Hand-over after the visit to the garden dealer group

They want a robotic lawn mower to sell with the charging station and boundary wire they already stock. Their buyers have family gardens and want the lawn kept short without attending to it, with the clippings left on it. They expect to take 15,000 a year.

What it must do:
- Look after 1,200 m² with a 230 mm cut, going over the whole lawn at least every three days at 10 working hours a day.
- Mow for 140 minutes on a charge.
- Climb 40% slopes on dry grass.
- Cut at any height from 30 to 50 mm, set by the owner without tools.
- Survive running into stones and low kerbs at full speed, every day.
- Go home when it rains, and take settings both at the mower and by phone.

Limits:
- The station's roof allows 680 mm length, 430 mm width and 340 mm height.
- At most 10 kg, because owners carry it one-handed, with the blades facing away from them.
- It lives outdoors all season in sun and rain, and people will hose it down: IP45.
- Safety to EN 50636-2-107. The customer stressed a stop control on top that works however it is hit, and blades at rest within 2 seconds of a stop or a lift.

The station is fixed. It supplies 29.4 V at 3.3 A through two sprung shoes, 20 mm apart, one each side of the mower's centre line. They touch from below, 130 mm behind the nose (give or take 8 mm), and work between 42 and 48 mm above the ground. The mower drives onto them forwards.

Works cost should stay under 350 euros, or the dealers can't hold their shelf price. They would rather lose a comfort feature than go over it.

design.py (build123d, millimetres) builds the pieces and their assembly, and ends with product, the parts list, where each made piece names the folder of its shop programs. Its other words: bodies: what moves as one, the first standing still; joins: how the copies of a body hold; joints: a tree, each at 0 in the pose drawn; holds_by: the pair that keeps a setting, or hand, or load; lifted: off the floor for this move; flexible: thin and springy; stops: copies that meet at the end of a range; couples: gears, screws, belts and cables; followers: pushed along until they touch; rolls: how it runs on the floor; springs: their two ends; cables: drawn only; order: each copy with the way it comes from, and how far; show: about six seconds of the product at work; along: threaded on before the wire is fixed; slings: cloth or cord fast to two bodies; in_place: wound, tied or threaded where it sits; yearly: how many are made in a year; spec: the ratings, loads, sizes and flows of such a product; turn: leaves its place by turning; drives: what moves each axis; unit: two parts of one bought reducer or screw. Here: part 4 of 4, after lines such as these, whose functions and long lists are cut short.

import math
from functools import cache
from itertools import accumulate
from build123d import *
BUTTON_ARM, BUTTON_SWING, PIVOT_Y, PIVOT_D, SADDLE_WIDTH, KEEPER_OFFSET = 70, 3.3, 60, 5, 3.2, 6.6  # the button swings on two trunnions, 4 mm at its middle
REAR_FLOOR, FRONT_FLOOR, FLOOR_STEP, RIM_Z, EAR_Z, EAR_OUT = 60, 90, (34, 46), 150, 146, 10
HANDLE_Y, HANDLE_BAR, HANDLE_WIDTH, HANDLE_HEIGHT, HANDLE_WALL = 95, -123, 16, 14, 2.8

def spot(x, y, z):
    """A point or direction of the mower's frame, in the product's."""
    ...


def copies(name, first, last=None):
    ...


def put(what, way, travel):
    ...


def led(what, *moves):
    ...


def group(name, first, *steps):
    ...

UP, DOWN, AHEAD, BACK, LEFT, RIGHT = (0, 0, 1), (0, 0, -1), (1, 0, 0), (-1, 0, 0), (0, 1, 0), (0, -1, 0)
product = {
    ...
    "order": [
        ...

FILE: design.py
        group("shell", "Hood-1", put(["Bump magnet-1", "Front bump magnet-1"], DOWN, 15), put(copies("Hood magnet", 1, 2), UP, 10), put(copies("Rain electrode", 1, 2), UP, 20), put(copies("Ring terminal", 3, 4), DOWN, 15), put(copies("Terminal nut", 3, 4), DOWN, 15),
              put("Stop spring-1", UP, 20), put("Stop button-1", UP, 45), put("Button foot-1", DOWN, 10), put("Button screw-1", DOWN, 20), put(copies("Keeper washer", 1, 2), UP, 10), put(copies("Keeper screw", 1, 2), UP, 20),
              put("@lid", UP, 30), put(copies("Hinge screw", 1, 2), DOWN, 20),
              put(copies("Shell stud", 1, 4), DOWN, 15), put(copies("Stud screw", 1, 4), DOWN, 25), put("Skirt-1", DOWN, 110), put(copies("Skirt screw", 1, 6), DOWN, 120), put("Tail panel-1", DOWN, 20), put(copies("Tail screw", 1, 2), DOWN, 20),
              put("Right wheel arch-1", RIGHT, 40), led(copies("Arch screw", 1, 3), (0, 40, 0), (0, 0, -200)), put("Left wheel arch-1", LEFT, 40), led(copies("Arch screw", 4, 6), (0, -40, 0), (0, 0, -200))),
        put("@shell", UP, 230),
    ],
    "show": [
        {"move": {"lid": 85}, "seconds": 0.8},
        {"move": {"height knob": -1080}, "seconds": 1},
        {"move": {"lid": 0, "cutter": 720, "right caster.turn": 40, "left caster.turn": 40}, "seconds": 0.8},
        {"move": {"roll": 150, "cutter": 2160, "right caster.turn": 0, "left caster.turn": 0}, "seconds": 0.5, "steady": True},
        {"move": {"roll": 700, "cutter": 7200}, "seconds": 1.8, "steady": True},
        {"move": {"stop button": BUTTON_SWING, "cutter": 7560}, "seconds": 0.4},
        {"move": {"stop button": 0}, "seconds": 0.4},
    ],
    "spec": {
        "size": [610, 382, 302], "grams": 9000,
        "volts": 25.2, "watts": 50, "run_hours": 2.33, "ip": 45, "use": "outdoor", "rpm": 3400,
        "loads": [{"on": "Carrying handle-1", "newtons": 90, "way": spot(*BACK), "at": spot(HANDLE_BAR, 0, REAR_FLOOR - 7)}],
    },
}
